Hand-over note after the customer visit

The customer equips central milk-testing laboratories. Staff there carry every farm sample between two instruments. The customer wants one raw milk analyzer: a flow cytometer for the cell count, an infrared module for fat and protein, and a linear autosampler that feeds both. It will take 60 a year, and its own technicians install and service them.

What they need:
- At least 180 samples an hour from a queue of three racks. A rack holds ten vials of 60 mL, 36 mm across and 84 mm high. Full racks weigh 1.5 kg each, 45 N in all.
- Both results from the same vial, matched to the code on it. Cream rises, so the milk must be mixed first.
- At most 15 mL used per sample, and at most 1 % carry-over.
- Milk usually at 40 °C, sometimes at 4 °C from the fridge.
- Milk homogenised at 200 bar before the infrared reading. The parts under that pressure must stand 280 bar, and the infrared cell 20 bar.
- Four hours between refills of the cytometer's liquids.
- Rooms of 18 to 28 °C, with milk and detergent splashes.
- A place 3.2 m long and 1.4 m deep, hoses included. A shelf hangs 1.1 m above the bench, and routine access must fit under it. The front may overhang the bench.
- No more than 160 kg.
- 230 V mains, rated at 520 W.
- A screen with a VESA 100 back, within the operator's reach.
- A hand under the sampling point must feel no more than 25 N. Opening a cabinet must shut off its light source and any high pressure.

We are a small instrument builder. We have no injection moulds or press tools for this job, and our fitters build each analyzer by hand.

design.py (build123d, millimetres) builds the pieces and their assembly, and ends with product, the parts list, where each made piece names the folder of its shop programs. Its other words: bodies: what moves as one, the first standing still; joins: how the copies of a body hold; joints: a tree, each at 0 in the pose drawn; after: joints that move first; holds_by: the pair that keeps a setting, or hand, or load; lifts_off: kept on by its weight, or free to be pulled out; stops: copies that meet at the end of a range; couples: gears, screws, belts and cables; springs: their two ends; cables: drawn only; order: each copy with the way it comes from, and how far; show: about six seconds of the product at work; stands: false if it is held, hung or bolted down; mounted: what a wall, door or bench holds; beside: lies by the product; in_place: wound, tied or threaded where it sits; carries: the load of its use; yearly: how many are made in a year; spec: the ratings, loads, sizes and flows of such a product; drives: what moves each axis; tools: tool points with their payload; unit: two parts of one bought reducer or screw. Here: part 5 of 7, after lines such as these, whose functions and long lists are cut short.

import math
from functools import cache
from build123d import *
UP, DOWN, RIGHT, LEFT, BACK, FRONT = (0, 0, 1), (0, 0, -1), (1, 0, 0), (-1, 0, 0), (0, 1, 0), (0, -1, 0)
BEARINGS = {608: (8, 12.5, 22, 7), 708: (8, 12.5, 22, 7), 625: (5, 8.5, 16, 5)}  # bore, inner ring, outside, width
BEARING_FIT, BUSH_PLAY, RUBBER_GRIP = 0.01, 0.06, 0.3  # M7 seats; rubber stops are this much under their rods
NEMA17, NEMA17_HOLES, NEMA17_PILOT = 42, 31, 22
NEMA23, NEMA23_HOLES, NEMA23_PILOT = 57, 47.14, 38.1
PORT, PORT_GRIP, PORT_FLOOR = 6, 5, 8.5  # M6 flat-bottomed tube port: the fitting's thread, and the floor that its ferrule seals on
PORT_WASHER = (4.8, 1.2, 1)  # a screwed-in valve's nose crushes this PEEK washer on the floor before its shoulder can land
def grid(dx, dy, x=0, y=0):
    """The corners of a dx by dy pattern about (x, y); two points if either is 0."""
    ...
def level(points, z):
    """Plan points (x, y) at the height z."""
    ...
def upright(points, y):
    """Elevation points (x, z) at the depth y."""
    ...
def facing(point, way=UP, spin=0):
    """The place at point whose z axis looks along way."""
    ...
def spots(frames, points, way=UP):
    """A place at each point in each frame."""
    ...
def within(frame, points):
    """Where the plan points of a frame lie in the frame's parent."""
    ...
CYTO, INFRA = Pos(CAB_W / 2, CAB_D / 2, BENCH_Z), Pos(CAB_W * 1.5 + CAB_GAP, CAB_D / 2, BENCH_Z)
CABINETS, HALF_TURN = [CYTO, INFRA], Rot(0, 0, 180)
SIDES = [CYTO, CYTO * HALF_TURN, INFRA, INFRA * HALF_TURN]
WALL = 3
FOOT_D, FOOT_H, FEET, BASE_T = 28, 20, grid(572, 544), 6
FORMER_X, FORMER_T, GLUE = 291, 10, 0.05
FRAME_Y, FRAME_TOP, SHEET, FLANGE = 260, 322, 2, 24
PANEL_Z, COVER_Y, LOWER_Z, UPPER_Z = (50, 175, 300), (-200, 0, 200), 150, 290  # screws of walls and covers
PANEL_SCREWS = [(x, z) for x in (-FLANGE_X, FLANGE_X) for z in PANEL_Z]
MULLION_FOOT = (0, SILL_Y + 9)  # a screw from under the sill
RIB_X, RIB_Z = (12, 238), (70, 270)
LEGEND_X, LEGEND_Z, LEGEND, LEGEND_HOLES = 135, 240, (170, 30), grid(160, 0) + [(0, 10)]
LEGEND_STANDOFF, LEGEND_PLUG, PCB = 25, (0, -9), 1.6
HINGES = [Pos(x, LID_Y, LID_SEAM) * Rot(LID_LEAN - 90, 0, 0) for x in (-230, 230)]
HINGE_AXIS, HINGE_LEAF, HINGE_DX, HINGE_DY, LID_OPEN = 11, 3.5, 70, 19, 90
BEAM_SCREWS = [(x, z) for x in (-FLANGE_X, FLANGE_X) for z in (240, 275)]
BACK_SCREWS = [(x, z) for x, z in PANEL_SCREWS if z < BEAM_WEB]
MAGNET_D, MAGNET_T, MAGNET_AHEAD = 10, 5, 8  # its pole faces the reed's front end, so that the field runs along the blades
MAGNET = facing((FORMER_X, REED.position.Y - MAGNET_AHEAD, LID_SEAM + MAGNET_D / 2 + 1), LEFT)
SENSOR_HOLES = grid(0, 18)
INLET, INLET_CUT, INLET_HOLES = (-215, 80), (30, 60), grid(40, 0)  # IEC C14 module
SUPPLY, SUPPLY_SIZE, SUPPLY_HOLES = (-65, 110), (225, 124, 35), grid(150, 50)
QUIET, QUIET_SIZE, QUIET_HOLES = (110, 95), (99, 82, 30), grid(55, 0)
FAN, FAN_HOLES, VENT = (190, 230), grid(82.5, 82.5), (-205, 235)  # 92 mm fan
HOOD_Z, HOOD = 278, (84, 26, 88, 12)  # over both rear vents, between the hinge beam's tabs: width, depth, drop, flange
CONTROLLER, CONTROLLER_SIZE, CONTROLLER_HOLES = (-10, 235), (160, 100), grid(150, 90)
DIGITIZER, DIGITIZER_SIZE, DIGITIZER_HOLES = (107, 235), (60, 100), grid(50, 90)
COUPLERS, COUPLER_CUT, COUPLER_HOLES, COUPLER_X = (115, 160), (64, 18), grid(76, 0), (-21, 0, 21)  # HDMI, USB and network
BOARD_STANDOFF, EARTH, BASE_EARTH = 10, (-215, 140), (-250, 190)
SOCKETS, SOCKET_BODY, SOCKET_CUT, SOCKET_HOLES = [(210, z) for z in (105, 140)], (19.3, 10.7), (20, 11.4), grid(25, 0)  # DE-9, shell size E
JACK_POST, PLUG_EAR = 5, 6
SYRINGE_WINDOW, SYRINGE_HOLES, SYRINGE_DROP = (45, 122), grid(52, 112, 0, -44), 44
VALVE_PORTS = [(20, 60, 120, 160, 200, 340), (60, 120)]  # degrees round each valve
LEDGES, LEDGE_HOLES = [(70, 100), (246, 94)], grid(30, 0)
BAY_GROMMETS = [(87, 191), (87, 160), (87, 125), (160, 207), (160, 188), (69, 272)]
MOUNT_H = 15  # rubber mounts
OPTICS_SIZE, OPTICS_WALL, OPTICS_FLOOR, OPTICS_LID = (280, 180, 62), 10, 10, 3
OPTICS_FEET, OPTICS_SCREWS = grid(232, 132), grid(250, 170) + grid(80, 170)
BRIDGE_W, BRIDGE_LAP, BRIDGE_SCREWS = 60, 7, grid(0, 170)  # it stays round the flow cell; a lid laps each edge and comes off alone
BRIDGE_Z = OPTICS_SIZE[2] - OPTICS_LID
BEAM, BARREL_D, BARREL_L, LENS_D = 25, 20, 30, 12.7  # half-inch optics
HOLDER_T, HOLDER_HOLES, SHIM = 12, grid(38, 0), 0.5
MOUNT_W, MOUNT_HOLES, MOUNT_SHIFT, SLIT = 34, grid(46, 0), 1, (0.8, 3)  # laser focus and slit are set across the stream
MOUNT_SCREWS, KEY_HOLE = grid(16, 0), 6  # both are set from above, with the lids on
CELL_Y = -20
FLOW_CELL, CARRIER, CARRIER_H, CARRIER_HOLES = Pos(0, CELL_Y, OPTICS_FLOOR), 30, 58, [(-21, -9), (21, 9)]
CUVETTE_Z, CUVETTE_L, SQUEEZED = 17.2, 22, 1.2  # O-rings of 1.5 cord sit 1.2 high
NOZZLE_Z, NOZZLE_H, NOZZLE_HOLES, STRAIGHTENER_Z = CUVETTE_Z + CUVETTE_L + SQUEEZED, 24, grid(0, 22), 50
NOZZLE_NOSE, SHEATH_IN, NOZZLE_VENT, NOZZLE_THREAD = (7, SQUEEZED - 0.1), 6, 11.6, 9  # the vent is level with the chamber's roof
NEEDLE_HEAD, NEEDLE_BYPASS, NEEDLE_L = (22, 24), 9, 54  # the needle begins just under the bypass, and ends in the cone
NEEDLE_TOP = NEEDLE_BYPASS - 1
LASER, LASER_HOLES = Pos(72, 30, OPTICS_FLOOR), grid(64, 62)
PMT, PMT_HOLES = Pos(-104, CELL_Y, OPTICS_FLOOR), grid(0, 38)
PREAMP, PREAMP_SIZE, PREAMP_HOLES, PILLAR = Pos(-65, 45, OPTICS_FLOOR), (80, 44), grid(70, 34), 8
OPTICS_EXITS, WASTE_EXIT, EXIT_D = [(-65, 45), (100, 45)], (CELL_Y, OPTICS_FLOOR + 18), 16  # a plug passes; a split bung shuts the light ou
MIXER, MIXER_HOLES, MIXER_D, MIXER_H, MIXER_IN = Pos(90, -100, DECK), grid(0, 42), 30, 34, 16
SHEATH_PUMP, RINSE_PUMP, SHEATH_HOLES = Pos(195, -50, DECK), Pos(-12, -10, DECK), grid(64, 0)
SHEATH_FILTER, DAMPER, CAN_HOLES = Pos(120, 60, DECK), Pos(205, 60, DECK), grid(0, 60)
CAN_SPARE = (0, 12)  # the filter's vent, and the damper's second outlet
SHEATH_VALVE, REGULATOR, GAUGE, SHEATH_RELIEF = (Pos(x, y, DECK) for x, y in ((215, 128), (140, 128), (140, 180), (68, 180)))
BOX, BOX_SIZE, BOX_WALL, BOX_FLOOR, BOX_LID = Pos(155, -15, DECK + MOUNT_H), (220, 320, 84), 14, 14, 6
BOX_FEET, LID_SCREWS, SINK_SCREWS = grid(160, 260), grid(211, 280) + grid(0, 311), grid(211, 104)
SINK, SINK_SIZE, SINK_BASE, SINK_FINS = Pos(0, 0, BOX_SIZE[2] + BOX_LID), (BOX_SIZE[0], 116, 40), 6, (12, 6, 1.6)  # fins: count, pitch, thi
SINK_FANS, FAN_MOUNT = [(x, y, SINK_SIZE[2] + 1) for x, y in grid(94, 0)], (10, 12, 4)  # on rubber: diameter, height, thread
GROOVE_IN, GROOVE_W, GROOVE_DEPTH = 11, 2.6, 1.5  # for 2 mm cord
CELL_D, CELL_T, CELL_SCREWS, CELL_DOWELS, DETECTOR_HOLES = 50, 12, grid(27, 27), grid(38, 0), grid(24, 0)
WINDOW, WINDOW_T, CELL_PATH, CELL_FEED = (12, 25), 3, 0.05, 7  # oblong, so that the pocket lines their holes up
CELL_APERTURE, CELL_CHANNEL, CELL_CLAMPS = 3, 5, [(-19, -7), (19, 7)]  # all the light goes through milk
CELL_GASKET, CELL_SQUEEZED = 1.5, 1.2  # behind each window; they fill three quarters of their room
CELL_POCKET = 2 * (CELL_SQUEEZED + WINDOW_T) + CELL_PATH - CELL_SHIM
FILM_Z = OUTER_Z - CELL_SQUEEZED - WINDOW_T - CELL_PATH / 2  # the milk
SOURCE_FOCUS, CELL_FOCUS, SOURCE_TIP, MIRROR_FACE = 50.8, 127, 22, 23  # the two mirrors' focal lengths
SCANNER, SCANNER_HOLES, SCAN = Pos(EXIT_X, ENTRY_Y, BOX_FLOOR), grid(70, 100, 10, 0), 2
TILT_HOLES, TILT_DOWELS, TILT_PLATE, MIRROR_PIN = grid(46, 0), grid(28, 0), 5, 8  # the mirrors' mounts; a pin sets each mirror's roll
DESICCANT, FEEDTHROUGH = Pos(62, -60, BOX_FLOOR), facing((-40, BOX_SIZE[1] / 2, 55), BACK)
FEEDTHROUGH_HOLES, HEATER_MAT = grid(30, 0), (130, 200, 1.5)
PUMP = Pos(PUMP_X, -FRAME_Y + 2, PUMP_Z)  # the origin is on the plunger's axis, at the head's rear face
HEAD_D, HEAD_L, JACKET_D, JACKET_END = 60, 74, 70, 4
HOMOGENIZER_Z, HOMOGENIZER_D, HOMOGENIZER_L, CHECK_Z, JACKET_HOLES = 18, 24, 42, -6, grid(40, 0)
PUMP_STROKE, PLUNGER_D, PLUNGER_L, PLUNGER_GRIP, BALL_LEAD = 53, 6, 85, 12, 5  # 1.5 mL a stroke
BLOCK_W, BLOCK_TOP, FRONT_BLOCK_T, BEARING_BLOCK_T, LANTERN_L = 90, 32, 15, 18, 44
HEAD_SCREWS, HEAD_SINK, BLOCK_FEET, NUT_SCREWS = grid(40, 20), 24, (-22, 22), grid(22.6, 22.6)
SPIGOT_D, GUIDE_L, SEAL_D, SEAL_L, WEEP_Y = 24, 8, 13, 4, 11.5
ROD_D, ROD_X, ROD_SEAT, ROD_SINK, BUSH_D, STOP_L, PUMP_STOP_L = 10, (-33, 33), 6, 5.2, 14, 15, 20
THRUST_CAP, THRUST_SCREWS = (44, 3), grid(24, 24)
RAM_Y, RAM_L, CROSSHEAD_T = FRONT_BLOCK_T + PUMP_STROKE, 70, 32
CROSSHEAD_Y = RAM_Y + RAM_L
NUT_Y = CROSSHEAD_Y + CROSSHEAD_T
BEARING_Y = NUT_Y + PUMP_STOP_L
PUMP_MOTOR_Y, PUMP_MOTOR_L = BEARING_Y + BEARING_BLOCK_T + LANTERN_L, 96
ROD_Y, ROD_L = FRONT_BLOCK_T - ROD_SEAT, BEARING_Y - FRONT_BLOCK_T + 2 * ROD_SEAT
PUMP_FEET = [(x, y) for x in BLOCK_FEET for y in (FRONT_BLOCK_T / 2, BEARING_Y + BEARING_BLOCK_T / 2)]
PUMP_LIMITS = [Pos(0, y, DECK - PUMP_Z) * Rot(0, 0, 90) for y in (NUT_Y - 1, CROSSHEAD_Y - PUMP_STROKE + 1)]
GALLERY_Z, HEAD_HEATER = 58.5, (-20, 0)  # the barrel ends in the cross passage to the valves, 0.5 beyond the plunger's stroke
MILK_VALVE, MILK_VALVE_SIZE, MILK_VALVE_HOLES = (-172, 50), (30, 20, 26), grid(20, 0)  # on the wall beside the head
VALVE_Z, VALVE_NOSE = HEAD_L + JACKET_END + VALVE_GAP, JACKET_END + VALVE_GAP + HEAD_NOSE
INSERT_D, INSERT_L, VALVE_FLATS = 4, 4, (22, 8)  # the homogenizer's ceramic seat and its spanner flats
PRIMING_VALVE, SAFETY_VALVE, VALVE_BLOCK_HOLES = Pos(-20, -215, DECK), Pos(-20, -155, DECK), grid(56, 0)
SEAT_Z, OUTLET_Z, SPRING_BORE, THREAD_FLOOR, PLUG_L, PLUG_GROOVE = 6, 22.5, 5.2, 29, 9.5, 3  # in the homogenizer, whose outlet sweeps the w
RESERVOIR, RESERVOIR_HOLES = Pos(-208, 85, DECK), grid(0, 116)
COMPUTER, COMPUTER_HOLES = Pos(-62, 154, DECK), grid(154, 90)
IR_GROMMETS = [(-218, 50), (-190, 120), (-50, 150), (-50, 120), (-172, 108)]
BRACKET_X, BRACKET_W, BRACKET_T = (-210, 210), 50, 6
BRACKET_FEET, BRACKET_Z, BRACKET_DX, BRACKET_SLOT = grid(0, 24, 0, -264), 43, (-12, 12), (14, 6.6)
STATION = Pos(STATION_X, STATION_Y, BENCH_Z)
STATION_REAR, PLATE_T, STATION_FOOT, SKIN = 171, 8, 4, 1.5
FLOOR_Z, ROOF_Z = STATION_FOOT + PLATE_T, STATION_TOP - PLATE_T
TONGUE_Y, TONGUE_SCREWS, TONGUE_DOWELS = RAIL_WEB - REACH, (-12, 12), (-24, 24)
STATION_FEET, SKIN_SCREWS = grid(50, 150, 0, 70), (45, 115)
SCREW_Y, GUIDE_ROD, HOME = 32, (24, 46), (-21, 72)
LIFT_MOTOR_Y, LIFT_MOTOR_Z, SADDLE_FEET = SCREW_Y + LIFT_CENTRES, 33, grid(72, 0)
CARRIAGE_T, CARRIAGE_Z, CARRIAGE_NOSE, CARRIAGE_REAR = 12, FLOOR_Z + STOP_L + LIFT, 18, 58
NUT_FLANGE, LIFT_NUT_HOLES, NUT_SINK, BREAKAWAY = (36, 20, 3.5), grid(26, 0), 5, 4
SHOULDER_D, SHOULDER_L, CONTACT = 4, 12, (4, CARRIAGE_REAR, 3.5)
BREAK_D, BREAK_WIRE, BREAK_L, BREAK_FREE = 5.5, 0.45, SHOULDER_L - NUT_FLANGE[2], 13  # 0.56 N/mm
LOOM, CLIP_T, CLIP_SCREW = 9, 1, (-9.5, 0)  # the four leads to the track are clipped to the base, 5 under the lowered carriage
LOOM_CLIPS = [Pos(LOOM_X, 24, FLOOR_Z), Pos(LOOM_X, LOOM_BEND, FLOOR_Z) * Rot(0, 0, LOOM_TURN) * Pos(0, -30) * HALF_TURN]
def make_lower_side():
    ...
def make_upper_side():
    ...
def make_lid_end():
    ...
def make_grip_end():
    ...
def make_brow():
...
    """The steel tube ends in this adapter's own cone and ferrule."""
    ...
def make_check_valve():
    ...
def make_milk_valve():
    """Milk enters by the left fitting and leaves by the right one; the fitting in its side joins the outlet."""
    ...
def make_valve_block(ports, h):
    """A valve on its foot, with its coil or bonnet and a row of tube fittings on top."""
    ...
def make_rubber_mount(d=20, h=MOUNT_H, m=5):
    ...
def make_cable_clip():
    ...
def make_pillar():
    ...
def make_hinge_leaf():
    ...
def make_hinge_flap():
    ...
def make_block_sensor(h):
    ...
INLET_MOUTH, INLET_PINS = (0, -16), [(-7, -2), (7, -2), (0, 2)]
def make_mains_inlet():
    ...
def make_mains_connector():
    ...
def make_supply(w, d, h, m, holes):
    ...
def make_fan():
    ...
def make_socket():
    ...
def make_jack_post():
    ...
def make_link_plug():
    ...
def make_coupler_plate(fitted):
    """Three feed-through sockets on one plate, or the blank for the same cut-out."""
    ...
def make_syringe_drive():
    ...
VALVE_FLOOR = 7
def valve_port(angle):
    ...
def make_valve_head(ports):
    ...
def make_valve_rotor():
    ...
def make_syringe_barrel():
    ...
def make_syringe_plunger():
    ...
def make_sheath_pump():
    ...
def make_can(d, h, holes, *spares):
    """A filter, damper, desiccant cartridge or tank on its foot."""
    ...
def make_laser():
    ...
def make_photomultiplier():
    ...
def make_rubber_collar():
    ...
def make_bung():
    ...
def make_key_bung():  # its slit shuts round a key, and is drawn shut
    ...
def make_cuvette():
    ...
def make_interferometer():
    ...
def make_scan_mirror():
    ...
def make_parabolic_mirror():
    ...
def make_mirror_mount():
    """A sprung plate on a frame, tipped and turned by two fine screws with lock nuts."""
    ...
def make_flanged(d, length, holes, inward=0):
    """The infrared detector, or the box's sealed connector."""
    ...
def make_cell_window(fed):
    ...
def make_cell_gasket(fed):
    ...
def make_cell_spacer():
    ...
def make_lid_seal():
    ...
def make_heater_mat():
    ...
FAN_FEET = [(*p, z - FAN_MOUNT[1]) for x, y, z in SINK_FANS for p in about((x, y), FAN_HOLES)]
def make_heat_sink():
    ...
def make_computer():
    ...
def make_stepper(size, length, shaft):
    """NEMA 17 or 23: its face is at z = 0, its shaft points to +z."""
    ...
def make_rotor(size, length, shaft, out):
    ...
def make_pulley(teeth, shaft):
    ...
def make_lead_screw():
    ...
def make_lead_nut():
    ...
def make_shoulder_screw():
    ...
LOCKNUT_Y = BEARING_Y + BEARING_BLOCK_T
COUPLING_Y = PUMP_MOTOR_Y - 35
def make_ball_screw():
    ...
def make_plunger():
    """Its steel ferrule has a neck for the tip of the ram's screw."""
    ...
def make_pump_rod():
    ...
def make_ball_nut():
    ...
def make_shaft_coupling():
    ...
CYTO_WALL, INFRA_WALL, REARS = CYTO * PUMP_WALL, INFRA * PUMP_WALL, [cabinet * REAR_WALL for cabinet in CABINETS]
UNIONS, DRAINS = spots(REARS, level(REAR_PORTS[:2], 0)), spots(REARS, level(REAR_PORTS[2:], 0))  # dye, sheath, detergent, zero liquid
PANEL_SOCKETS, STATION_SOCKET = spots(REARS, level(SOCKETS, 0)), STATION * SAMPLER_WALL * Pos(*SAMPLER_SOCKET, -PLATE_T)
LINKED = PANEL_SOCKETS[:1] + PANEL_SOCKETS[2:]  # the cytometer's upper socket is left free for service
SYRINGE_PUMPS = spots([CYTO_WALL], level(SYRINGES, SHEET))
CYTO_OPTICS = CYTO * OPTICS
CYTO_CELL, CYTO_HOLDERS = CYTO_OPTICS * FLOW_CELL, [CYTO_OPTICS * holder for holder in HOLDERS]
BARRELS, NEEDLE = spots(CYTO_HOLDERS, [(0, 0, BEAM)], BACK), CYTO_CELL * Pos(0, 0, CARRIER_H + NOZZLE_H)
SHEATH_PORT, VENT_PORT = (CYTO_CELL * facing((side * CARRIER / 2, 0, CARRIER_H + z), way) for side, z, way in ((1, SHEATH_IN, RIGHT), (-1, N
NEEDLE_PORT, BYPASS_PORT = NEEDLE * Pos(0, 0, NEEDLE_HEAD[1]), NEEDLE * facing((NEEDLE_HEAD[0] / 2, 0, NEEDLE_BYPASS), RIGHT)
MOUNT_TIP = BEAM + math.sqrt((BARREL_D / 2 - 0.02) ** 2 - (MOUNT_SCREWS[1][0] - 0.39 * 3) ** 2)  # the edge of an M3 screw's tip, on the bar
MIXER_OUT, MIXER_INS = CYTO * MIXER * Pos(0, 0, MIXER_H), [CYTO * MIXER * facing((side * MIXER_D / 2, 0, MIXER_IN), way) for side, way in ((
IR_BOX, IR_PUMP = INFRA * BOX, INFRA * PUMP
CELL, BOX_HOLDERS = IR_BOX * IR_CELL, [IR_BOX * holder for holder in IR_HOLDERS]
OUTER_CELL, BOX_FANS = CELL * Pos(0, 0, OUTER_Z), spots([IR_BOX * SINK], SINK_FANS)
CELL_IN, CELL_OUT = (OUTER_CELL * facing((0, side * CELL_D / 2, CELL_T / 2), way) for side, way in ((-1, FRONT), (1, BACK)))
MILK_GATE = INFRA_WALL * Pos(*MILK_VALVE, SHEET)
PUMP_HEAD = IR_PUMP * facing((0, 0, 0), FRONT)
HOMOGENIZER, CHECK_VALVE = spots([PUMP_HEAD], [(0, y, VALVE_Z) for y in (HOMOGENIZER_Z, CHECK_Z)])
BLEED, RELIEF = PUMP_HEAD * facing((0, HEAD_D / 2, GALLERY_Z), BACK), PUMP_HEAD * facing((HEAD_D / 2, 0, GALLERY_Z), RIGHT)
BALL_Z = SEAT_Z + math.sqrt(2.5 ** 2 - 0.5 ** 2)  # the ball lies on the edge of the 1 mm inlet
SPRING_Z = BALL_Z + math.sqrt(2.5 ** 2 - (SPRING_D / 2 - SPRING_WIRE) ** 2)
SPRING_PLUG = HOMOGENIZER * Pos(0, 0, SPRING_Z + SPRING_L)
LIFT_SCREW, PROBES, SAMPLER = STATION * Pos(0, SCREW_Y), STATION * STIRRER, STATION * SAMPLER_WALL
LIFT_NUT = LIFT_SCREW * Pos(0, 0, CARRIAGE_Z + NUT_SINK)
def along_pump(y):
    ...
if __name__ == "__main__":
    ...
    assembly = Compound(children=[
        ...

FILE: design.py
        CYTO_CELL * Pos(0, 0, CUVETTE_Z - SQUEEZED / 2) * make_o_ring(5, 1.5),  # O-ring 5x1.5-1
        CYTO_CELL * Pos(0, 0, CUVETTE_Z) * make_cuvette(),  # Cuvette-1
        CYTO_CELL * Pos(0, 0, NOZZLE_Z - SQUEEZED / 2) * make_o_ring(NOZZLE_NOSE[0], 1.5),  # O-ring 7x1.5-1
        CYTO_HOLDERS[0] * make_lens_mount(),  # Lens mount-1
        *[place * make_screw("ISO4026", 3, 8) for place in spots([CYTO_HOLDERS[0]], level(MOUNT_SCREWS, MOUNT_TIP + 8))],  # Set screw M3x8
        BARRELS[0] * make_lens_barrel(),  # Lens barrel-1
        BARRELS[0] * Pos(0, 0, 2 - BARREL_L / 2) * make_ring(LENS_D, 0, 4),  # Lens-1
        BARRELS[0] * Pos(0, 0, BARREL_L / 2) * make_round((LENS_D, -6), (LENS_D, 4), (7, 4), (7, 12), (3, 18)),  # Fibre collimator-1
        CYTO_HOLDERS[1] * make_optic_holder(),  # Optic holder-1
        BARRELS[1] * make_round((BARREL_D - 0.04, -12), (BARREL_D - 0.04, 8), (8, 8), (8, 12)),  # Power detector-1
        CYTO_HOLDERS[1] * Pos(0, 0, BEAM + BARREL_D / 2 + 4.98) * make_screw("ISO4026", 3, 5),  # Set screw M3x5-1
        CYTO_HOLDERS[2] * make_optic_holder(),  # Optic holder-2
        BARRELS[2] * make_lens_barrel(),  # Lens barrel-2
        CYTO_HOLDERS[2] * Pos(0, 0, BEAM + BARREL_D / 2 + 4.98) * make_screw("ISO4026", 3, 5),  # Set screw M3x5-2
        BARRELS[2] * Pos(0, 0, -BARREL_L / 2) * make_round((10, -11.5), (11.5, -10.5), (11.5, 0), (LENS_D, 0), (LENS_D, 6)),  # Objective-1
        CYTO_HOLDERS[3] * make_lens_mount(),  # Lens mount-2
        *[place * make_screw("ISO4026", 3, 8) for place in spots([CYTO_HOLDERS[3]], level(MOUNT_SCREWS, MOUNT_TIP + 8))],  # Set screw M3x8
        BARRELS[3] * make_lens_barrel(),  # Lens barrel-3
        BARRELS[3] * Pos(0, 0, 5.5 - BARREL_L / 2) * make_slit_stop(),  # Slit stop-1
        BARRELS[3] * Pos(0, 0, BARREL_L / 2 - 6) * make_ring(LENS_D, 0, 3),  # Emission filter-1
        BARRELS[3] * Pos(0, 0, BARREL_L / 2) * make_ring(BARREL_D + 2, LENS_D + 1, 3),  # Foam ring-1
        *[place * make_screw("ISO4762", 3, 12) for place in spots(CYTO_HOLDERS[1:3], level(HOLDER_HOLES, 6)) + spots(CYTO_HOLDERS[::3], level(MOUNT_HOLES, 6))],  # Cap screw M3x12
        CYTO_OPTICS * LASER * make_laser(),  # Laser-1
        *[place * make_screw("ISO4762", 3, 10) for place in spots([CYTO_OPTICS * LASER], level(LASER_HOLES, 4))],  # Cap screw M3x10
        CYTO_OPTICS * PMT * make_photomultiplier(),  # Photomultiplier-1
        *[place * make_screw("ISO4762", 3, 10) for place in spots([CYTO_OPTICS * PMT], level(PMT_HOLES, 4))],  # Cap screw M3x10
        *[place * make_pillar() for place in spots([CYTO_OPTICS * PREAMP], level(PREAMP_HOLES, 0))],  # Pillar
        CYTO_OPTICS * PREAMP * Pos(0, 0, PILLAR) * make_preamplifier_board(),  # Preamplifier board-1
        *[place * make_screw("ISO7380", 3, 6) for place in spots([CYTO_OPTICS * PREAMP], level(PREAMP_HOLES, PILLAR + PCB))],  # Button screw M3x6
        CYTO_OPTICS * Pos(0, 0, BRIDGE_Z) * make_optical_bridge(),  # Optical bridge-1
        CYTO_OPTICS * Pos(0, 0, OPTICS_SIZE[2]) * make_optical_lid(),  # Optical lid-1
        CYTO_OPTICS * Pos(0, 0, OPTICS_SIZE[2]) * make_laser_lid(),  # Laser lid-1
        *[place * make_key_bung() for place in spots([CYTO_OPTICS], level(FOCUS_KEYS, OPTICS_SIZE[2]) + level(SLIT_KEYS, OPTICS_SIZE[2] + OPTICS_LID))],  # Key bung
        *[place * make_screw("ISO7380", 4, 10) for place in spots([CYTO_OPTICS], level(BRIDGE_SCREWS, OPTICS_SIZE[2]) + level(OPTICS_SCREWS, OPTICS_SIZE[2] + OPTICS_LID))],  # Button screw M4x10
        CYTO_OPTICS * Pos(0, CELL_Y, OPTICS_SIZE[2]) * make_rubber_collar(),  # Rubber collar-1
        *[place * make_bung() for place in spots([CYTO_OPTICS], upright(OPTICS_EXITS, OPTICS_SIZE[1] / 2), BACK) + spots([CYTO_OPTICS], [(OPTICS_SIZE[0] / 2, *WASTE_EXIT)], RIGHT)],  # Split bung
        CYTO_CELL * Pos(0, 0, CARRIER_H) * make_sheath_nozzle(),  # Sheath nozzle-1
        *[place * make_screw("ISO4762", 3, 30) for place in spots([CYTO_CELL], level(NOZZLE_HOLES, CARRIER_H + NOZZLE_H))],  # Cap screw M3x30
        *[place * make_fitting() for place in (SHEATH_PORT, VENT_PORT)],  # Fitting
        NEEDLE * make_needle_holder(),  # Needle holder-1
        NEEDLE * Pos(0, 0, NEEDLE_TOP - NEEDLE_L) * make_round((0.6, 0), (1.56, 3), (1.56, NEEDLE_L), bore=0.3),  # Sample needle-1
        NEEDLE * Pos(0, 0, -1) * make_o_ring(8, 1),  # O-ring 8x1-1
        CYTO_CELL * Pos(0, 0, STRAIGHTENER_Z + SHIM) * make_flow_straightener(),  # Flow straightener-1
        *[place * make_fitting() for place in (NEEDLE_PORT, BYPASS_PORT)],  # Fitting
        # Cytometer fluidics
        CYTO * MIXER * make_mixing_chamber(),  # Mixing chamber-1
        *[place * make_screw("ISO4762", 4, 12) for place in spots([CYTO * MIXER], level(MIXER_HOLES, 6))],  # Cap screw M4x12
        *[place * make_fitting() for place in MIXER_INS],  # Fitting
        MIXER_OUT * Pos(0, 0, -PORT_FLOOR) * make_ring(*PORT_WASHER),  # Port washer-1
        MIXER_OUT * make_line_valve(),  # Static mixer-1
        CYTO * SHEATH_PUMP * make_sheath_pump(),  # Sheath pump-1
        *[place * make_screw("ISO7380", 4, 8) for place in spots([CYTO * SHEATH_PUMP], level(SHEATH_HOLES, 3))],  # Button screw M4x8
        CYTO * SHEATH_FILTER * make_can(44, 110, tuple(CAN_HOLES), CAN_SPARE),  # Sheath filter-1
        CYTO * DAMPER * make_can(44, 70, tuple(CAN_HOLES), CAN_SPARE),  # Pulse damper-1
        *[place * make_screw("ISO7380", 4, 8) for place in spots([CYTO * SHEATH_FILTER, CYTO * DAMPER], level(CAN_HOLES, 3))],  # Button screw M4x8
        CYTO * SHEATH_VALVE * make_valve_block((-14, 14), 48),  # Sheath valve-1
        CYTO * REGULATOR * make_valve_block((-14, 14), 62),  # Sheath regulator-1
        CYTO * GAUGE * make_valve_block((-14, 14), 48),  # Pressure sensor-1
        CYTO * SHEATH_RELIEF * make_valve_block((-14, 0, 14), 48),  # Sheath relief-1
        *[place * make_screw("ISO7380", 4, 8) for place in spots([CYTO * unit for unit in (SHEATH_VALVE, REGULATOR, GAUGE, SHEATH_RELIEF)], level(VALVE_BLOCK_HOLES, 3))],  # Button screw M4x8
        # Infrared box
        *[place * make_rubber_mount() for place in spots([IR_BOX], level(BOX_FEET, -MOUNT_H))],  # Rubber mount
        IR_BOX * make_infrared_box(),  # Infrared box-1
        IR_BOX * make_heater_mat(),  # Heater mat-1
        *[place * make_ring(10, 5.1, 1) for place in spots([IR_BOX], level(BOX_FEET, BOX_FLOOR))],  # Sealing washer
        *[place * make_screw("ISO4762", 5, 20) for place in spots([IR_BOX], level(BOX_FEET, BOX_FLOOR + 1))],  # Cap screw M5x20
        IR_BOX * SCANNER * make_interferometer(),  # Interferometer-1
        IR_BOX * SCANNER * facing((0, 0, BEAM), RIGHT) * make_scan_mirror(),  # Scan mirror-1
        *[place * make_screw("ISO4762", 4, 14) for place in spots([IR_BOX * SCANNER], level(SCANNER_HOLES, 8))],  # Cap screw M4x14
        BOX_HOLDERS[0] * make_optic_holder(),  # Optic holder-3
        BOX_HOLDERS[0] * facing((0, 0, BEAM), FRONT) * make_round((BARREL_D - 0.04, -16), (BARREL_D - 0.04, 6), (28, 6), (28, 18), (12, SOURCE_TIP)),  # Infrared source-1
        BOX_HOLDERS[0] * Pos(0, 0, BEAM + BARREL_D / 2 + 4.98) * make_screw("ISO4026", 3, 5),  # Set screw M3x5-3
        *[place * make_ring(3, 0, 10) for place in spots(BOX_HOLDERS[1:], level(TILT_DOWELS, -5))],  # Dowel 3x10
        *[place * make_mirror_mount() for place in BOX_HOLDERS[1:]],  # Mirror mount
        BOX_HOLDERS[1] * facing((0, 0, BEAM), FRONT, 180) * make_parabolic_mirror(),  # Parabolic mirror-1
        BOX_HOLDERS[2] * facing((0, 0, BEAM), FRONT) * make_parabolic_mirror(),  # Focusing mirror-1
        *[place * make_screw("ISO7380", 4, 10) for place in spots(BOX_HOLDERS[1:], [(0, TILT_PLATE - HOLDER_T / 2, BEAM)], BACK)],  # Button screw M4x10
        *[place * make_screw("ISO4762", 3, 12) for place in spots(BOX_HOLDERS[:1], level(HOLDER_HOLES, 6)) + spots(BOX_HOLDERS[1:], level(TILT_HOLES, 6))],  # Cap screw M3x12
        IR_BOX * DESICCANT * make_can(44, 56, tuple(CAN_HOLES)),  # Desiccant-1
        *[place * make_screw("ISO7380", 4, 8) for place in spots([IR_BOX * DESICCANT], level(CAN_HOLES, 3))],  # Button screw M4x8
        IR_BOX * FEEDTHROUGH * make_flanged(18, 14, tuple(FEEDTHROUGH_HOLES), BOX_WALL + 2),  # Feedthrough-1
        *[place * make_screw("ISO4762", 3, 8) for place in spots([IR_BOX * FEEDTHROUGH], level(FEEDTHROUGH_HOLES, 3))],  # Cap screw M3x8
        IR_BOX * Pos(0, 0, BOX_SIZE[2] - GROOVE_DEPTH + 1) * make_lid_seal(),  # Lid seal-1
        IR_BOX * Pos(0, 0, BOX_SIZE[2]) * make_infrared_lid(),  # Infrared lid-1
        *[place * make_screw("ISO4762", 4, 14) for place in spots([IR_BOX], level(LID_SCREWS, BOX_SIZE[2] + BOX_LID))],  # Cap screw M4x14
        IR_BOX * SINK * make_heat_sink(),  # Heat sink-1
        *[place * make_screw("ISO4762", 4, 20) for place in spots([IR_BOX * SINK], level(SINK_SCREWS, SINK_BASE))],  # Cap screw M4x20
        *[place * make_rubber_mount(*FAN_MOUNT) for place in spots([IR_BOX * SINK], FAN_FEET)],  # Fan mount
        *[place * make_fan() for place in BOX_FANS],  # Sink fan
        *[place * make_screw("ISO4762", 4, 30) for place in spots(BOX_FANS, level(FAN_HOLES, 25))],  # Cap screw M4x30
        CELL * make_inner_cell_half(),  # Inner cell half-1
        CELL * Pos(0, 0, CELL_T) * make_cell_shim(),  # Cell shim-1
        CELL * Pos(0, 0, SQUEEZED / 2) * make_o_ring(19, 1.5),  # O-ring 19x1.5-1
        *[place * make_ring(3, 0, 10) for place in spots([CELL], level(CELL_DOWELS, CELL_T - 5))],  # Dowel 3x10
        CELL * Pos(0, 0, CELL_T - CELL_POCKET + CELL_SQUEEZED / 2) * make_cell_gasket(False),  # Plain gasket-1
        CELL * Pos(0, 0, FILM_Z - CELL_PATH / 2 - WINDOW_T) * make_cell_window(False),  # Cell window-1
        CELL * Pos(0, 0, FILM_Z - CELL_PATH / 2) * make_cell_spacer(),  # Cell spacer-1
        CELL * Pos(0, 0, FILM_Z + CELL_PATH / 2) * make_cell_window(True),  # Drilled window-1
        OUTER_CELL * Pos(0, 0, -CELL_SQUEEZED / 2) * make_cell_gasket(True),  # Drilled gasket-1
        OUTER_CELL * make_outer_cell_half(),  # Outer cell half-1
        *[place * make_screw("ISO4762", 3, 16) for place in spots([OUTER_CELL], level(CELL_CLAMPS, CELL_T))],  # Cap screw M3x16
        CELL * Pos(0, 0, 1) * make_ring(CELL_D + 6, CELL_D, CELL_T - 2),  # Cell heater-1
        *[place * make_screw("ISO4762", 4, 30) for place in spots([OUTER_CELL], level(CELL_SCREWS, CELL_T))],  # Cap screw M4x30
        OUTER_CELL * Pos(0, 0, CELL_T) * make_flanged(16, 34, tuple(DETECTOR_HOLES)),  # Infrared detector-1
        *[place * make_screw("ISO4762", 3, 8) for place in spots([OUTER_CELL], level(DETECTOR_HOLES, CELL_T + 3))],  # Cap screw M3x8
        *[place * make_ring(*PORT_WASHER) for place in spots([CELL_IN, CELL_OUT], [(0, 0, -PORT_FLOOR)])],  # Port washer
        CELL_IN * make_line_valve(),  # Line filter-1
        CELL_OUT * make_line_valve(),  # Back-pressure valve-1
        # Pressure pump
        *[place * make_block_sensor(19) for place in [IR_PUMP * p for p in PUMP_LIMITS]],  # Limit sensor
        *[place * make_screw("ISO7380", 3, 8) for place in spots([IR_PUMP * p for p in PUMP_LIMITS], level(SENSOR_HOLES, 3))],  # Button screw M3x8
        IR_PUMP * Pos(0, CROSSHEAD_Y) * make_crosshead(),  # Crosshead-1
        *[place * make_bush(BUSH_D, ROD_D, 30, 0.04) for place in spots([IR_PUMP], [(x, CROSSHEAD_Y + 1, 0) for x in ROD_X], BACK)],  # Crosshead bush
        along_pump(NUT_Y) * make_ball_nut(),  # Ball nut-1
        along_pump(0) * make_ball_screw(),  # Ball screw-1
        IR_PUMP * facing((0, CROSSHEAD_Y, 0), FRONT) * make_ram(),  # Ram-1
        *[place * make_screw("ISO4762", 4, 45) for place in spots([IR_PUMP], upright(NUT_SCREWS, NUT_Y + 8), BACK)],  # Cap screw M4x45
        along_pump(RAM_Y + PLUNGER_GRIP - PLUNGER_L) * make_plunger(),  # Plunger-1
        IR_PUMP * Pos(0, RAM_Y + PLUNGER_GRIP / 2, 11) * make_screw("ISO4762", 3, 8),  # Cap screw M3x8-5
        *[place * make_pump_rod() for place in spots([IR_PUMP], [(x, ROD_Y, 0) for x in ROD_X], BACK)],  # Pump rod
        *[place * make_ring(16, ROD_D - RUBBER_GRIP, PUMP_STOP_L) for place in spots([IR_PUMP], [(x, NUT_Y, 0) for x in ROD_X], BACK)],  # Pump stop
        IR_PUMP * Pos(0, BEARING_Y) * make_bearing_block(),  # Bearing block-1
        along_pump(BEARING_Y + BEARINGS[708][3]) * make_outer_ring(708),  # Outer ring 708-1
        along_pump(BEARING_Y + BEARINGS[708][3]) * make_inner_ring(708),  # Inner ring 708-1
        along_pump(BEARING_Y) * make_outer_ring(708),  # Outer ring 708-2
        along_pump(BEARING_Y) * make_inner_ring(708),  # Inner ring 708-2
        along_pump(BEARING_Y - THRUST_CAP[1]) * make_bearing_cap(),  # Bearing cap-1
        *[place * make_screw("ISO7380", 3, 8) for place in spots([IR_PUMP], upright(THRUST_SCREWS, BEARING_Y - THRUST_CAP[1]), FRONT)],  # Button screw M3x8
        *[place * make_screw("ISO4762", 5, 16) for place in spots([IR_PUMP], [(x, LOCKNUT_Y - ROD_SINK, 0) for x in ROD_X], BACK)],  # Cap screw M5x16
        along_pump(LOCKNUT_Y) * make_round((12, 2 * BEARINGS[708][3] - BEARING_BLOCK_T), (12, 2.5), (15, 2.5), (15, 7.5), bore=8),  # Locknut-1
        IR_PUMP * make_front_block(),  # Front block-1
        *[place * make_screw("ISO4762", 5, 16) for place in spots([IR_PUMP], [(x, ROD_SINK, 0) for x in ROD_X], FRONT)],  # Cap screw M5x16
        PUMP_HEAD * make_pump_head(),  # Pump head-1
        PUMP_HEAD * make_ring(SEAL_D + 0.4, PLUNGER_D - 0.5, SEAL_L),  # Plunger seal-1
        PUMP_HEAD * Pos(0, 0, -GUIDE_L) * make_plunger_guide(),  # Plunger guide-1
        PUMP_HEAD * Pos(*HEAD_HEATER) * make_ring(5.95, 0, 50),  # Head heater-1
        *[place * make_screw("ISO4762", 5, 60) for place in spots([PUMP_HEAD], level(HEAD_SCREWS, HEAD_L - HEAD_SINK))],  # Cap screw M5x60
        along_pump(COUPLING_Y) * make_shaft_coupling(),  # Shaft coupling-1
        along_pump(LOCKNUT_Y) * make_motor_plate(),  # Motor plate-1
        IR_PUMP * facing((0, PUMP_MOTOR_Y, 0), FRONT) * make_stepper(NEMA23, PUMP_MOTOR_L, 6.35),  # Pump motor-1
        IR_PUMP * facing((0, PUMP_MOTOR_Y, 0), FRONT) * make_rotor(NEMA23, PUMP_MOTOR_L, 6.35, 21),  # Pump rotor-1
        *[place * make_screw("ISO4762", 4, 60) for place in spots([IR_PUMP], upright(grid(NEMA23_HOLES, NEMA23_HOLES), PUMP_MOTOR_Y + 5), BACK)],  # Cap screw M4x60
        *[place * make_screw("ISO7380", 5, 16) for place in spots([INFRA], level(within(PUMP, PUMP_FEET), FOOT_H), DOWN)],  # Button screw M5x16
        INFRA * PRIMING_VALVE * make_valve_block((-14, 14), 62),  # Priming valve-1
        INFRA * SAFETY_VALVE * make_valve_block((-14, 0, 14), 48),  # Safety valve-1
        *[place * make_screw("ISO7380", 4, 8) for place in spots([INFRA * PRIMING_VALVE, INFRA * SAFETY_VALVE], level(VALVE_BLOCK_HOLES, 3))],  # Button screw M4x8
        INFRA * RESERVOIR * make_can(100, 110, tuple(RESERVOIR_HOLES)),  # Reservoir-1
        *[place * make_screw("ISO7380", 4, 8) for place in spots([INFRA * RESERVOIR], level(RESERVOIR_HOLES, 3))],  # Button screw M4x8
        INFRA * RINSE_PUMP * make_sheath_pump(),  # Rinse pump-1
        *[place * make_screw("ISO7380", 4, 8) for place in spots([INFRA * RINSE_PUMP], level(SHEATH_HOLES, 3))],  # Button screw M4x8
        INFRA * COMPUTER * make_computer(),  # Computer-1
        *[place * make_screw("ISO7380", 4, 8) for place in spots([INFRA * COMPUTER], level(COMPUTER_HOLES, 3))],  # Button screw M4x8
        # Pump walls
        CYTO_WALL * make_cytometer_wall(),  # Cytometer wall-1
        *[place * make_ring(4.2, 3, LEGEND_STANDOFF) for place in spots([CYTO_WALL], level(about((-LEGEND_X, LEGEND_Z), LEGEND_HOLES), 0))],  # Legend standoff
        CYTO_WALL * Pos(-LEGEND_X, LEGEND_Z, LEGEND_STANDOFF) * make_legend_board(),  # Legend board-1
        *[place * make_screw("ISO7380", 3, 6) for place in spots([CYTO_WALL], level(about((-LEGEND_X, LEGEND_Z), LEGEND_HOLES), LEGEND_STANDOFF + PCB))],  # Button screw M3x6
        *[place * make_grommet() for place in spots([CYTO_WALL], level(BAY_GROMMETS + [legend_grommet(-1)], 0))],  # Grommet
        CYTO * make_mullion(),  # Mullion-1
        *[place * make_screw("ISO7380", 4, 12) for place in spots([CYTO_WALL], [(0, z, 0) for z in RIB_Z], DOWN)],  # Button screw M4x12
        *[place * make_ledge() for place in spots([CYTO_WALL], level(LEDGES, SHEET))],  # Ledge
        *[place * make_screw("ISO7380", 3, 8) for place in spots([CYTO_WALL * Pos(*ledge) for ledge in LEDGES], level(LEDGE_HOLES, 0), DOWN)],  # Button screw M3x8
        *[place * make_screw("ISO7380", 4, 6) for place in spots([CYTO_WALL], level(PANEL_SCREWS, SHEET))],  # Button screw M4x6
        INFRA_WALL * make_infrared_wall(),  # Infrared wall-1
        *[place * make_ring(4.2, 3, LEGEND_STANDOFF) for place in spots([INFRA_WALL], level(about((LEGEND_X, LEGEND_Z), LEGEND_HOLES), 0))],  # Legend standoff
        INFRA_WALL * Pos(LEGEND_X, LEGEND_Z, LEGEND_STANDOFF) * make_legend_board(),  # Legend board-2
        *[place * make_screw("ISO7380", 3, 6) for place in spots([INFRA_WALL], level(about((LEGEND_X, LEGEND_Z), LEGEND_HOLES), LEGEND_STANDOFF + PCB))],  # Button screw M3x6
        *[place * make_grommet() for place in spots([INFRA_WALL], level(IR_GROMMETS + [legend_grommet(1)], 0))],  # Grommet
        INFRA * make_mullion(),  # Mullion-2
        *[place * make_screw("ISO7380", 4, 12) for place in spots([INFRA_WALL], [(0, z, 0) for z in RIB_Z], DOWN)],  # Button screw M4x12
        *[place * make_screw("ISO7380", 4, 6) for place in spots([INFRA_WALL], level(PANEL_SCREWS, SHEET))],  # Button screw M4x6
        MILK_GATE * make_milk_valve(),  # Milk valve-1
        *[place * make_screw("ISO7380", 3, 8) for place in spots([MILK_GATE], level(MILK_VALVE_HOLES, -SHEET), DOWN)],  # Button screw M3x8
        *[place * make_screw("ISO4762", 5, 16) for place in spots(CABINETS, level([MULLION_FOOT], FOOT_H), DOWN)],  # Cap screw M5x16
        # Syringe pumps
        SYRINGE_PUMPS[0] * make_syringe_drive(),  # Sample drive-1
        SYRINGE_PUMPS[0] * make_valve_head(VALVE_PORTS[0]),  # Sample valve-1
        SYRINGE_PUMPS[0] * make_valve_rotor(),  # Sample valve rotor-1
        SYRINGE_PUMPS[0] * make_syringe_barrel(),  # Sample barrel-1
        SYRINGE_PUMPS[0] * make_syringe_plunger(),  # Sample plunger-1
        SYRINGE_PUMPS[1] * make_syringe_drive(),  # Reagent drive-1
        SYRINGE_PUMPS[1] * make_valve_head(VALVE_PORTS[1]),  # Reagent valve-1
        SYRINGE_PUMPS[1] * make_valve_rotor(),  # Reagent valve rotor-1
        SYRINGE_PUMPS[1] * make_syringe_barrel(),  # Reagent barrel-1
        SYRINGE_PUMPS[1] * make_syringe_plunger(),  # Reagent plunger-1
        *[place * make_screw("ISO7380", 3, 8) for place in spots(SYRINGE_PUMPS, level(SYRINGE_HOLES, 2))],  # Button screw M3x8
        *[place * make_nut(3) for place in spots(SYRINGE_PUMPS, level(SYRINGE_HOLES, -SHEET), DOWN)],  # Nut M3
        *[place * make_fitting(VALVE_FLOOR) for place in [pump * valve_port(angle) for pump in SYRINGE_PUMPS for angle in VALVE_PORTS[1]]],  # Red fitting
        SYRINGE_PUMPS[0] * valve_port(160) * make_fitting(VALVE_FLOOR),  # Blue fitting-1
        *[place * make_fitting(VALVE_FLOOR) for place in [SYRINGE_PUMPS[0] * valve_port(angle) for angle in (20, 200, 340)]],  # Valve fitting
        # Pump head's jacket and valves
        PUMP_HEAD * make_pump_jacket(),  # Pump jacket-1
        *[place * make_screw("ISO7380", 3, 10) for place in spots([PUMP_HEAD], level(JACKET_HOLES, HEAD_L + JACKET_END))],  # Button screw M3x10
        *[place * make_o_ring(3, 1.5) for place in spots([HOMOGENIZER, CHECK_VALVE], [(0, 0, SQUEEZED / 2 - VALVE_NOSE)])],  # O-ring 3x1.5
        HOMOGENIZER * make_homogenizer(),  # Homogenizer-1

        HOMOGENIZER * Pos(0, 0, SEAT_Z - INSERT_L) * make_round((INSERT_D - 0.2, 0), (INSERT_D + 0.02, 0.3), (INSERT_D + 0.02, INSERT_L), bore=1),  # Valve seat-1
        HOMOGENIZER * Pos(0, 0, BALL_Z) * make_ball(),  # Valve ball-1
        HOMOGENIZER * Pos(0, 0, SPRING_Z) * make_valve_spring(),  # Valve spring-1
        SPRING_PLUG * make_spring_plug(),  # Spring plug-1
        SPRING_PLUG * Pos(0, 0, PLUG_GROOVE - 1) * make_o_ring(3.5, 1),  # O-ring 3.5x1-1
        SPRING_PLUG * Pos(0, 0, PLUG_L + 8) * make_screw("ISO4026", 8, 8),  # Set screw M8x8-1
        HOMOGENIZER * facing((-HOMOGENIZER_D / 2, 0, OUTLET_Z), LEFT) * make_fitting(),  # Fitting-15
        CHECK_VALVE * make_check_valve(),  # Check valve-1
        *[place * make_ring(*PORT_WASHER) for place in spots([RELIEF, BLEED], [(0, 0, -PORT_FLOOR)])],  # Port washer
        RELIEF * make_line_valve(),  # Relief valve-1
        BLEED * make_steel_fitting(),  # Steel fitting-1
        # Rear panels
        *[place * make_rear_panel() for place in REARS],  # Rear panel
        *[place * make_vent_hood() for place in spots(REARS, [(x, HOOD_Z, 0) for x in (FAN[0], VENT[0])])],  # Vent hood
        *[place * make_ring(4.2, 3, BOARD_STANDOFF) for place in spots(REARS, level(about(CONTROLLER, CONTROLLER_HOLES), 0))],  # Board standoff
        *[place * make_controller_board() for place in spots(REARS, [(*CONTROLLER, BOARD_STANDOFF)])],  # Controller board
        *[place * make_screw("ISO7380", 3, 6) for place in spots(REARS, level(about(CONTROLLER, CONTROLLER_HOLES), BOARD_STANDOFF + PCB))],  # Button screw M3x6
        *[place * make_ring(4.2, 3, BOARD_STANDOFF) for place in spots(REARS, level(about(DIGITIZER, DIGITIZER_HOLES), 0))],  # Board standoff
        *[place * make_digitizer_board() for place in spots(REARS, [(*DIGITIZER, BOARD_STANDOFF)])],  # Digitizer board
        *[place * make_screw("ISO7380", 3, 6) for place in spots(REARS, level(about(DIGITIZER, DIGITIZER_HOLES), BOARD_STANDOFF + PCB))],  # Button screw M3x6
        *[place * make_clinch_nut(3) for place in spots(REARS, level(about(COUPLERS, COUPLER_HOLES), SHEET))],  # Clinch nut M3
        REARS[0] * Pos(*COUPLERS) * make_coupler_plate(False),  # Blanking plate-1
        REARS[1] * Pos(*COUPLERS) * make_coupler_plate(True),  # Data couplers-1
        *[place * make_screw("ISO7380", 3, 6) for place in spots(REARS, level(about(COUPLERS, COUPLER_HOLES), -2), DOWN)],  # Button screw M3x6
        *[place * make_supply(*SUPPLY_SIZE, 4, tuple(SUPPLY_HOLES)) for place in spots(REARS, [(*SUPPLY, SHEET)])],  # Power supply
        *[place * make_screw("ISO7380", 4, 6) for place in spots(REARS, level(about(SUPPLY, SUPPLY_HOLES), 0), DOWN)],  # Button screw M4x6
        *[place * make_supply(*QUIET_SIZE, 3, tuple(QUIET_HOLES)) for place in spots(REARS, [(*QUIET, SHEET)])],  # Analogue supply
        *[place * make_screw("ISO7380", 3, 6) for place in spots(REARS, level(about(QUIET, QUIET_HOLES), 0), DOWN)],  # Button screw M3x6
        *[place * make_fan() for place in spots(REARS, [(*FAN, SHEET)])],  # Fan
        *[place * make_screw("ISO7380", 4, 35) for place in spots(REARS, level(about(FAN, FAN_HOLES), 0), DOWN)],  # Button screw M4x35
        *[place * make_nut(4, 1.8) for place in spots(REARS, level(about(FAN, FAN_HOLES), SHEET + 25))],  # Lock nut M4
        *[place * make_clinch_nut(3) for place in spots(REARS, level(about(INLET, INLET_HOLES), SHEET))],  # Clinch nut M3
        *[place * make_mains_inlet() for place in spots(REARS, [(*INLET, 0)])],  # Mains inlet
        *[place * make_screw("ISO7380", 3, 8) for place in spots(REARS, level(about(INLET, INLET_HOLES), -3), DOWN)],  # Button screw M3x8
        *[place * make_mains_connector() for place in spots(REARS, level(about(INLET, [INLET_MOUTH]), 0))],  # Mains connector
        *[place * make_socket() for place in PANEL_SOCKETS],  # Socket
        *[place * Rot(0, 0, 30) * make_jack_post() for place in spots(PANEL_SOCKETS, level(SOCKET_HOLES, -1), DOWN)],  # Jack post
        *[place * Rot(0, 0, 30) * make_nut(3) for place in spots(PANEL_SOCKETS, level(SOCKET_HOLES, SHEET))],  # Nut M3
        *[place * make_link_plug() for place in LINKED],  # Link plug
        *[place * make_screw("ISO7380", 3, 10) for place in spots(LINKED, level(SOCKET_HOLES, -1 - JACK_POST - PLUG_EAR), DOWN)],  # Button screw M3x10
        *[place * make_screw("ISO7380", 4, 10) for place in spots(REARS, [(*EARTH, 0)], DOWN)],  # Button screw M4x10
        *[place * make_nut(4, 1.8) for place in spots(REARS, [(*EARTH, SHEET)])],  # Lock nut M4
        *[place * make_drain_collector() for place in DRAINS],  # Drain collector
        *[place * make_nut(8) for place in spots(DRAINS, [(0, 0, 0)], DOWN)],  # Thin nut M8
        *[place * make_bulkhead_union() for place in UNIONS],  # Bulkhead union
        *[place * make_nut(8) for place in spots(UNIONS, [(0, 0, SHEET)])],  # Thin nut M8
        *[place * make_screw("ISO7380", 4, 6) for place in spots(REARS, level(BACK_SCREWS, 0), DOWN)],  # Button screw M4x6
        # Covers
        *[place * make_lower_former() for place in SIDES[::2]],  # Lower former
        *[place * make_lower_side() for place in SIDES[::2]],  # Lower side
        *[place * make_left_post() for place in SIDES[::2]],  # Left post
        *[place * make_right_post() for place in [side * HALF_TURN for side in SIDES[::2]]],  # Right post
        *[place * make_lower_former() for place in SIDES[1::2]],  # Lower former
        *[place * make_lower_side() for place in SIDES[1::2]],  # Lower side
        *[place * make_left_post() for place in SIDES[1::2]],  # Left post
        *[place * make_right_post() for place in [side * HALF_TURN for side in SIDES[1::2]]],  # Right post
        *[place * make_screw("ISO7380", 4, 10) for place in spots(SIDES, [(FORMER_X - SHEET, y, LOWER_Z) for y in COVER_Y], LEFT)],  # Button screw M4x10
        *[place * make_upper_former() for place in SIDES],  # Upper former
        *[place * make_upper_side() for place in SIDES],  # Upper side
        *[place * make_brow() for place in [c * HALF_TURN for c in CABINETS]],  # Brow
        *[place * make_rear_brow() for place in CABINETS],  # Rear brow
        *[place * make_hinge_beam() for place in CABINETS],  # Hinge beam
        *[place * make_screw("ISO7380", 5, 10) for place in spots(CABINETS, upright(BEAM_SCREWS, FRAME_Y - SHEET), FRONT)],  # Button screw M5x10
        *[place * make_screw("ISO7380", 4, 10) for place in spots(SIDES, [(FORMER_X - SHEET, y, UPPER_Z) for y in COVER_Y], LEFT)],  # Button screw M4x10
        CYTO * HALF_TURN * make_left_panel(),  # Left panel-1
        *[place * make_panel_rib() for place in [CYTO * Pos(-x, 0) for x in RIB_X]],  # Panel rib
        *[place * make_screw("ISO7380", 4, 12) for place in spots([CYTO_WALL], [(-x, z, 0) for x in RIB_X for z in RIB_Z], DOWN)],  # Button screw M4x12
        INFRA * HALF_TURN * make_right_panel(),  # Right panel-1
        *[place * make_panel_rib() for place in [INFRA * Pos(x, 0) for x in RIB_X]],  # Panel rib
        *[place * make_screw("ISO7380", 4, 12) for place in spots([INFRA_WALL], [(x, z, 0) for x in RIB_X for z in RIB_Z], DOWN)],  # Button screw M4x12
        CYTO * make_lid_skin(),  # Lid skin-1
        *[place * make_clinch_nut(4) for place in spots([CYTO * hinge for hinge in HINGES], level(grid(HINGE_DX, 0, 0, -HINGE_DY), -WALL), DOWN)],  # Clinch nut M4
        *[place * make_lid_former() for place in [CYTO, CYTO * HALF_TURN]],  # Lid former
        CYTO * make_grip_end(),  # Grip end-1
        CYTO * HALF_TURN * make_lid_end(),  # Lid end-1
        CYTO * MAGNET * make_ring(MAGNET_D, 0, MAGNET_T),  # Lid magnet-1
        *[place * make_hinge_leaf() for place in [CYTO * hinge for hinge in HINGES]],  # Hinge leaf
        *[place * make_hinge_flap() for place in [CYTO * hinge for hinge in HINGES]],  # Hinge flap
        *[place * make_screw("ISO7380", 4, 12) for place in spots([CYTO * hinge for hinge in HINGES], level(grid(HINGE_DX, 0, 0, HINGE_DY), HINGE_LEAF))],  # Button screw M4x12
        *[place * make_screw("ISO7380", 4, 10) for place in spots([CYTO * hinge for hinge in HINGES], level(grid(HINGE_DX, 0, 0, -HINGE_DY), HINGE_LEAF))],  # Button screw M4x10
        INFRA * make_lid_skin(),  # Lid skin-2
        *[place * make_clinch_nut(4) for place in spots([INFRA * hinge for hinge in HINGES], level(grid(HINGE_DX, 0, 0, -HINGE_DY), -WALL), DOWN)],  # Clinch nut M4
        *[place * make_lid_former() for place in [INFRA, INFRA * HALF_TURN]],  # Lid former
        INFRA * make_grip_end(),  # Grip end-2
        INFRA * HALF_TURN * make_lid_end(),  # Lid end-2
        INFRA * MAGNET * make_ring(MAGNET_D, 0, MAGNET_T),  # Lid magnet-2
        *[place * make_hinge_leaf() for place in [INFRA * hinge for hinge in HINGES]],  # Hinge leaf
        *[place * make_hinge_flap() for place in [INFRA * hinge for hinge in HINGES]],  # Hinge flap
        *[place * make_screw("ISO7380", 4, 12) for place in spots([INFRA * hinge for hinge in HINGES], level(grid(HINGE_DX, 0, 0, HINGE_DY), HINGE_LEAF))],  # Button screw M4x12
        *[place * make_screw("ISO7380", 4, 10) for place in spots([INFRA * hinge for hinge in HINGES], level(grid(HINGE_DX, 0, 0, -HINGE_DY), HINGE_LEAF))],  # Button screw M4x10
        # Conveyor brackets
        *[place * make_conveyor_bracket() for place in [c * Pos(x, 0) for c in CABINETS for x in BRACKET_X]],  # Conveyor bracket
        *[place * make_screw("ISO7380", 5, 12) for place in spots([c * Pos(x, 0) for c in CABINETS for x in BRACKET_X], level(BRACKET_FEET, FOOT_H - BRACKET_T), DOWN)],  # Button screw M5x12
        # Sampling station
        STATION * make_station_base(),  # Station base-1
        *[place * make_round((10, -STATION_FOOT), (12, 0)) for place in spots([STATION], level(STATION_FEET, STATION_FOOT))],  # Station foot
        *[place * make_ring(4, 0, 14) for place in spots([STATION], [(x, TONGUE_Y - 6, TONGUE_Z) for x in TONGUE_DOWELS], BACK)],  # Dowel 4x14
        LIFT_SCREW * Pos(0, 0, FLOOR_Z - BEARINGS[625][3]) * make_outer_ring(625),  # Outer ring 625-1
        LIFT_SCREW * Pos(0, 0, FLOOR_Z - BEARINGS[625][3]) * make_inner_ring(625),  # Inner ring 625-1
        STATION * Pos(0, LIFT_MOTOR_Y) * make_motor_saddle(),  # Motor saddle-1
        STATION * facing((0, LIFT_MOTOR_Y, LIFT_MOTOR_Z), DOWN) * make_stepper(NEMA17, 40, 5),  # Lift motor-1
        STATION * facing((0, LIFT_MOTOR_Y, LIFT_MOTOR_Z), DOWN) * make_rotor(NEMA17, 40, 5, 20),  # Lift rotor-1
        *[place * make_screw("ISO7380", 3, 6) for place in spots([STATION], level(grid(NEMA17_HOLES, NEMA17_HOLES, 0, LIFT_MOTOR_Y), LIFT_MOTOR_Z - SHEET), DOWN)],  # Button screw M3x6
        STATION * Pos(0, LIFT_MOTOR_Y, FLOOR_Z + 0.3) * make_pulley(20, 5),  # Pulley 20-1
        STATION * Pos(0, LIFT_MOTOR_Y, FLOOR_Z + 0.3) * facing((0, 2.5 + 5, 3), BACK) * make_screw("ISO4026", 3, 5),  # Set screw M3x5-4
        *[place * make_screw("ISO7380", 4, 8) for place in spots([STATION], level(about((0, LIFT_MOTOR_Y), SADDLE_FEET), FLOOR_Z + SHEET))],  # Button screw M4x8
        STATION * Pos(*GUIDE_ROD, FLOOR_Z - 5) * make_ring(ROD_D, 0, ROOF_Z - FLOOR_Z + 10),  # Lift rod-1
        STATION * Pos(*GUIDE_ROD, FLOOR_Z) * make_ring(16, ROD_D - RUBBER_GRIP, STOP_L),  # Stop sleeve-1
        *[STATION * clip * make_cable_clip() for clip in LOOM_CLIPS],  # Cable clip
        *[STATION * clip * Pos(*CLIP_SCREW, CLIP_T) * make_screw("ISO7380", 3, 6) for clip in LOOM_CLIPS],  # Button screw M3x6
        STATION * Pos(0, 0, CARRIAGE_Z) * make_carriage(),  # Carriage-1
        STATION * Pos(*GUIDE_ROD, CARRIAGE_Z) * make_bush(BUSH_D, ROD_D, CARRIAGE_T),  # Carriage bush-1
        LIFT_NUT * make_lead_nut(),  # Lead nut-1
        LIFT_SCREW * make_lead_screw(),  # Lead screw-1
        *[place * make_breakaway_spring() for place in spots([LIFT_NUT], level(LIFT_NUT_HOLES, -SHOULDER_L))],  # Breakaway spring
        *[place * make_ring(7, BREAK_D + 0.3, BREAK_L - BREAKAWAY) for place in spots([LIFT_NUT], level(LIFT_NUT_HOLES, -SHOULDER_L))],  # Stop tube
        *[place * make_shoulder_screw() for place in spots([LIFT_NUT], level(LIFT_NUT_HOLES, 0), DOWN)],  # Shoulder screw
        STATION * Pos(0, 0, CARRIAGE_Z) * facing(CONTACT, BACK) * make_round((3, -15), (3, 0), (5, 0), (5, 4), (3, 8)),  # Contact sensor-1
        LIFT_SCREW * Pos(0, 0, FLOOR_Z) * make_pulley(20, 5),  # Pulley 20-2
        LIFT_SCREW * Pos(0, 0, FLOOR_Z) * facing((0, 2.5 + 5, 3), BACK) * make_screw("ISO4026", 3, 5),  # Set screw M3x5-5
        STATION * make_column(),  # Column-1
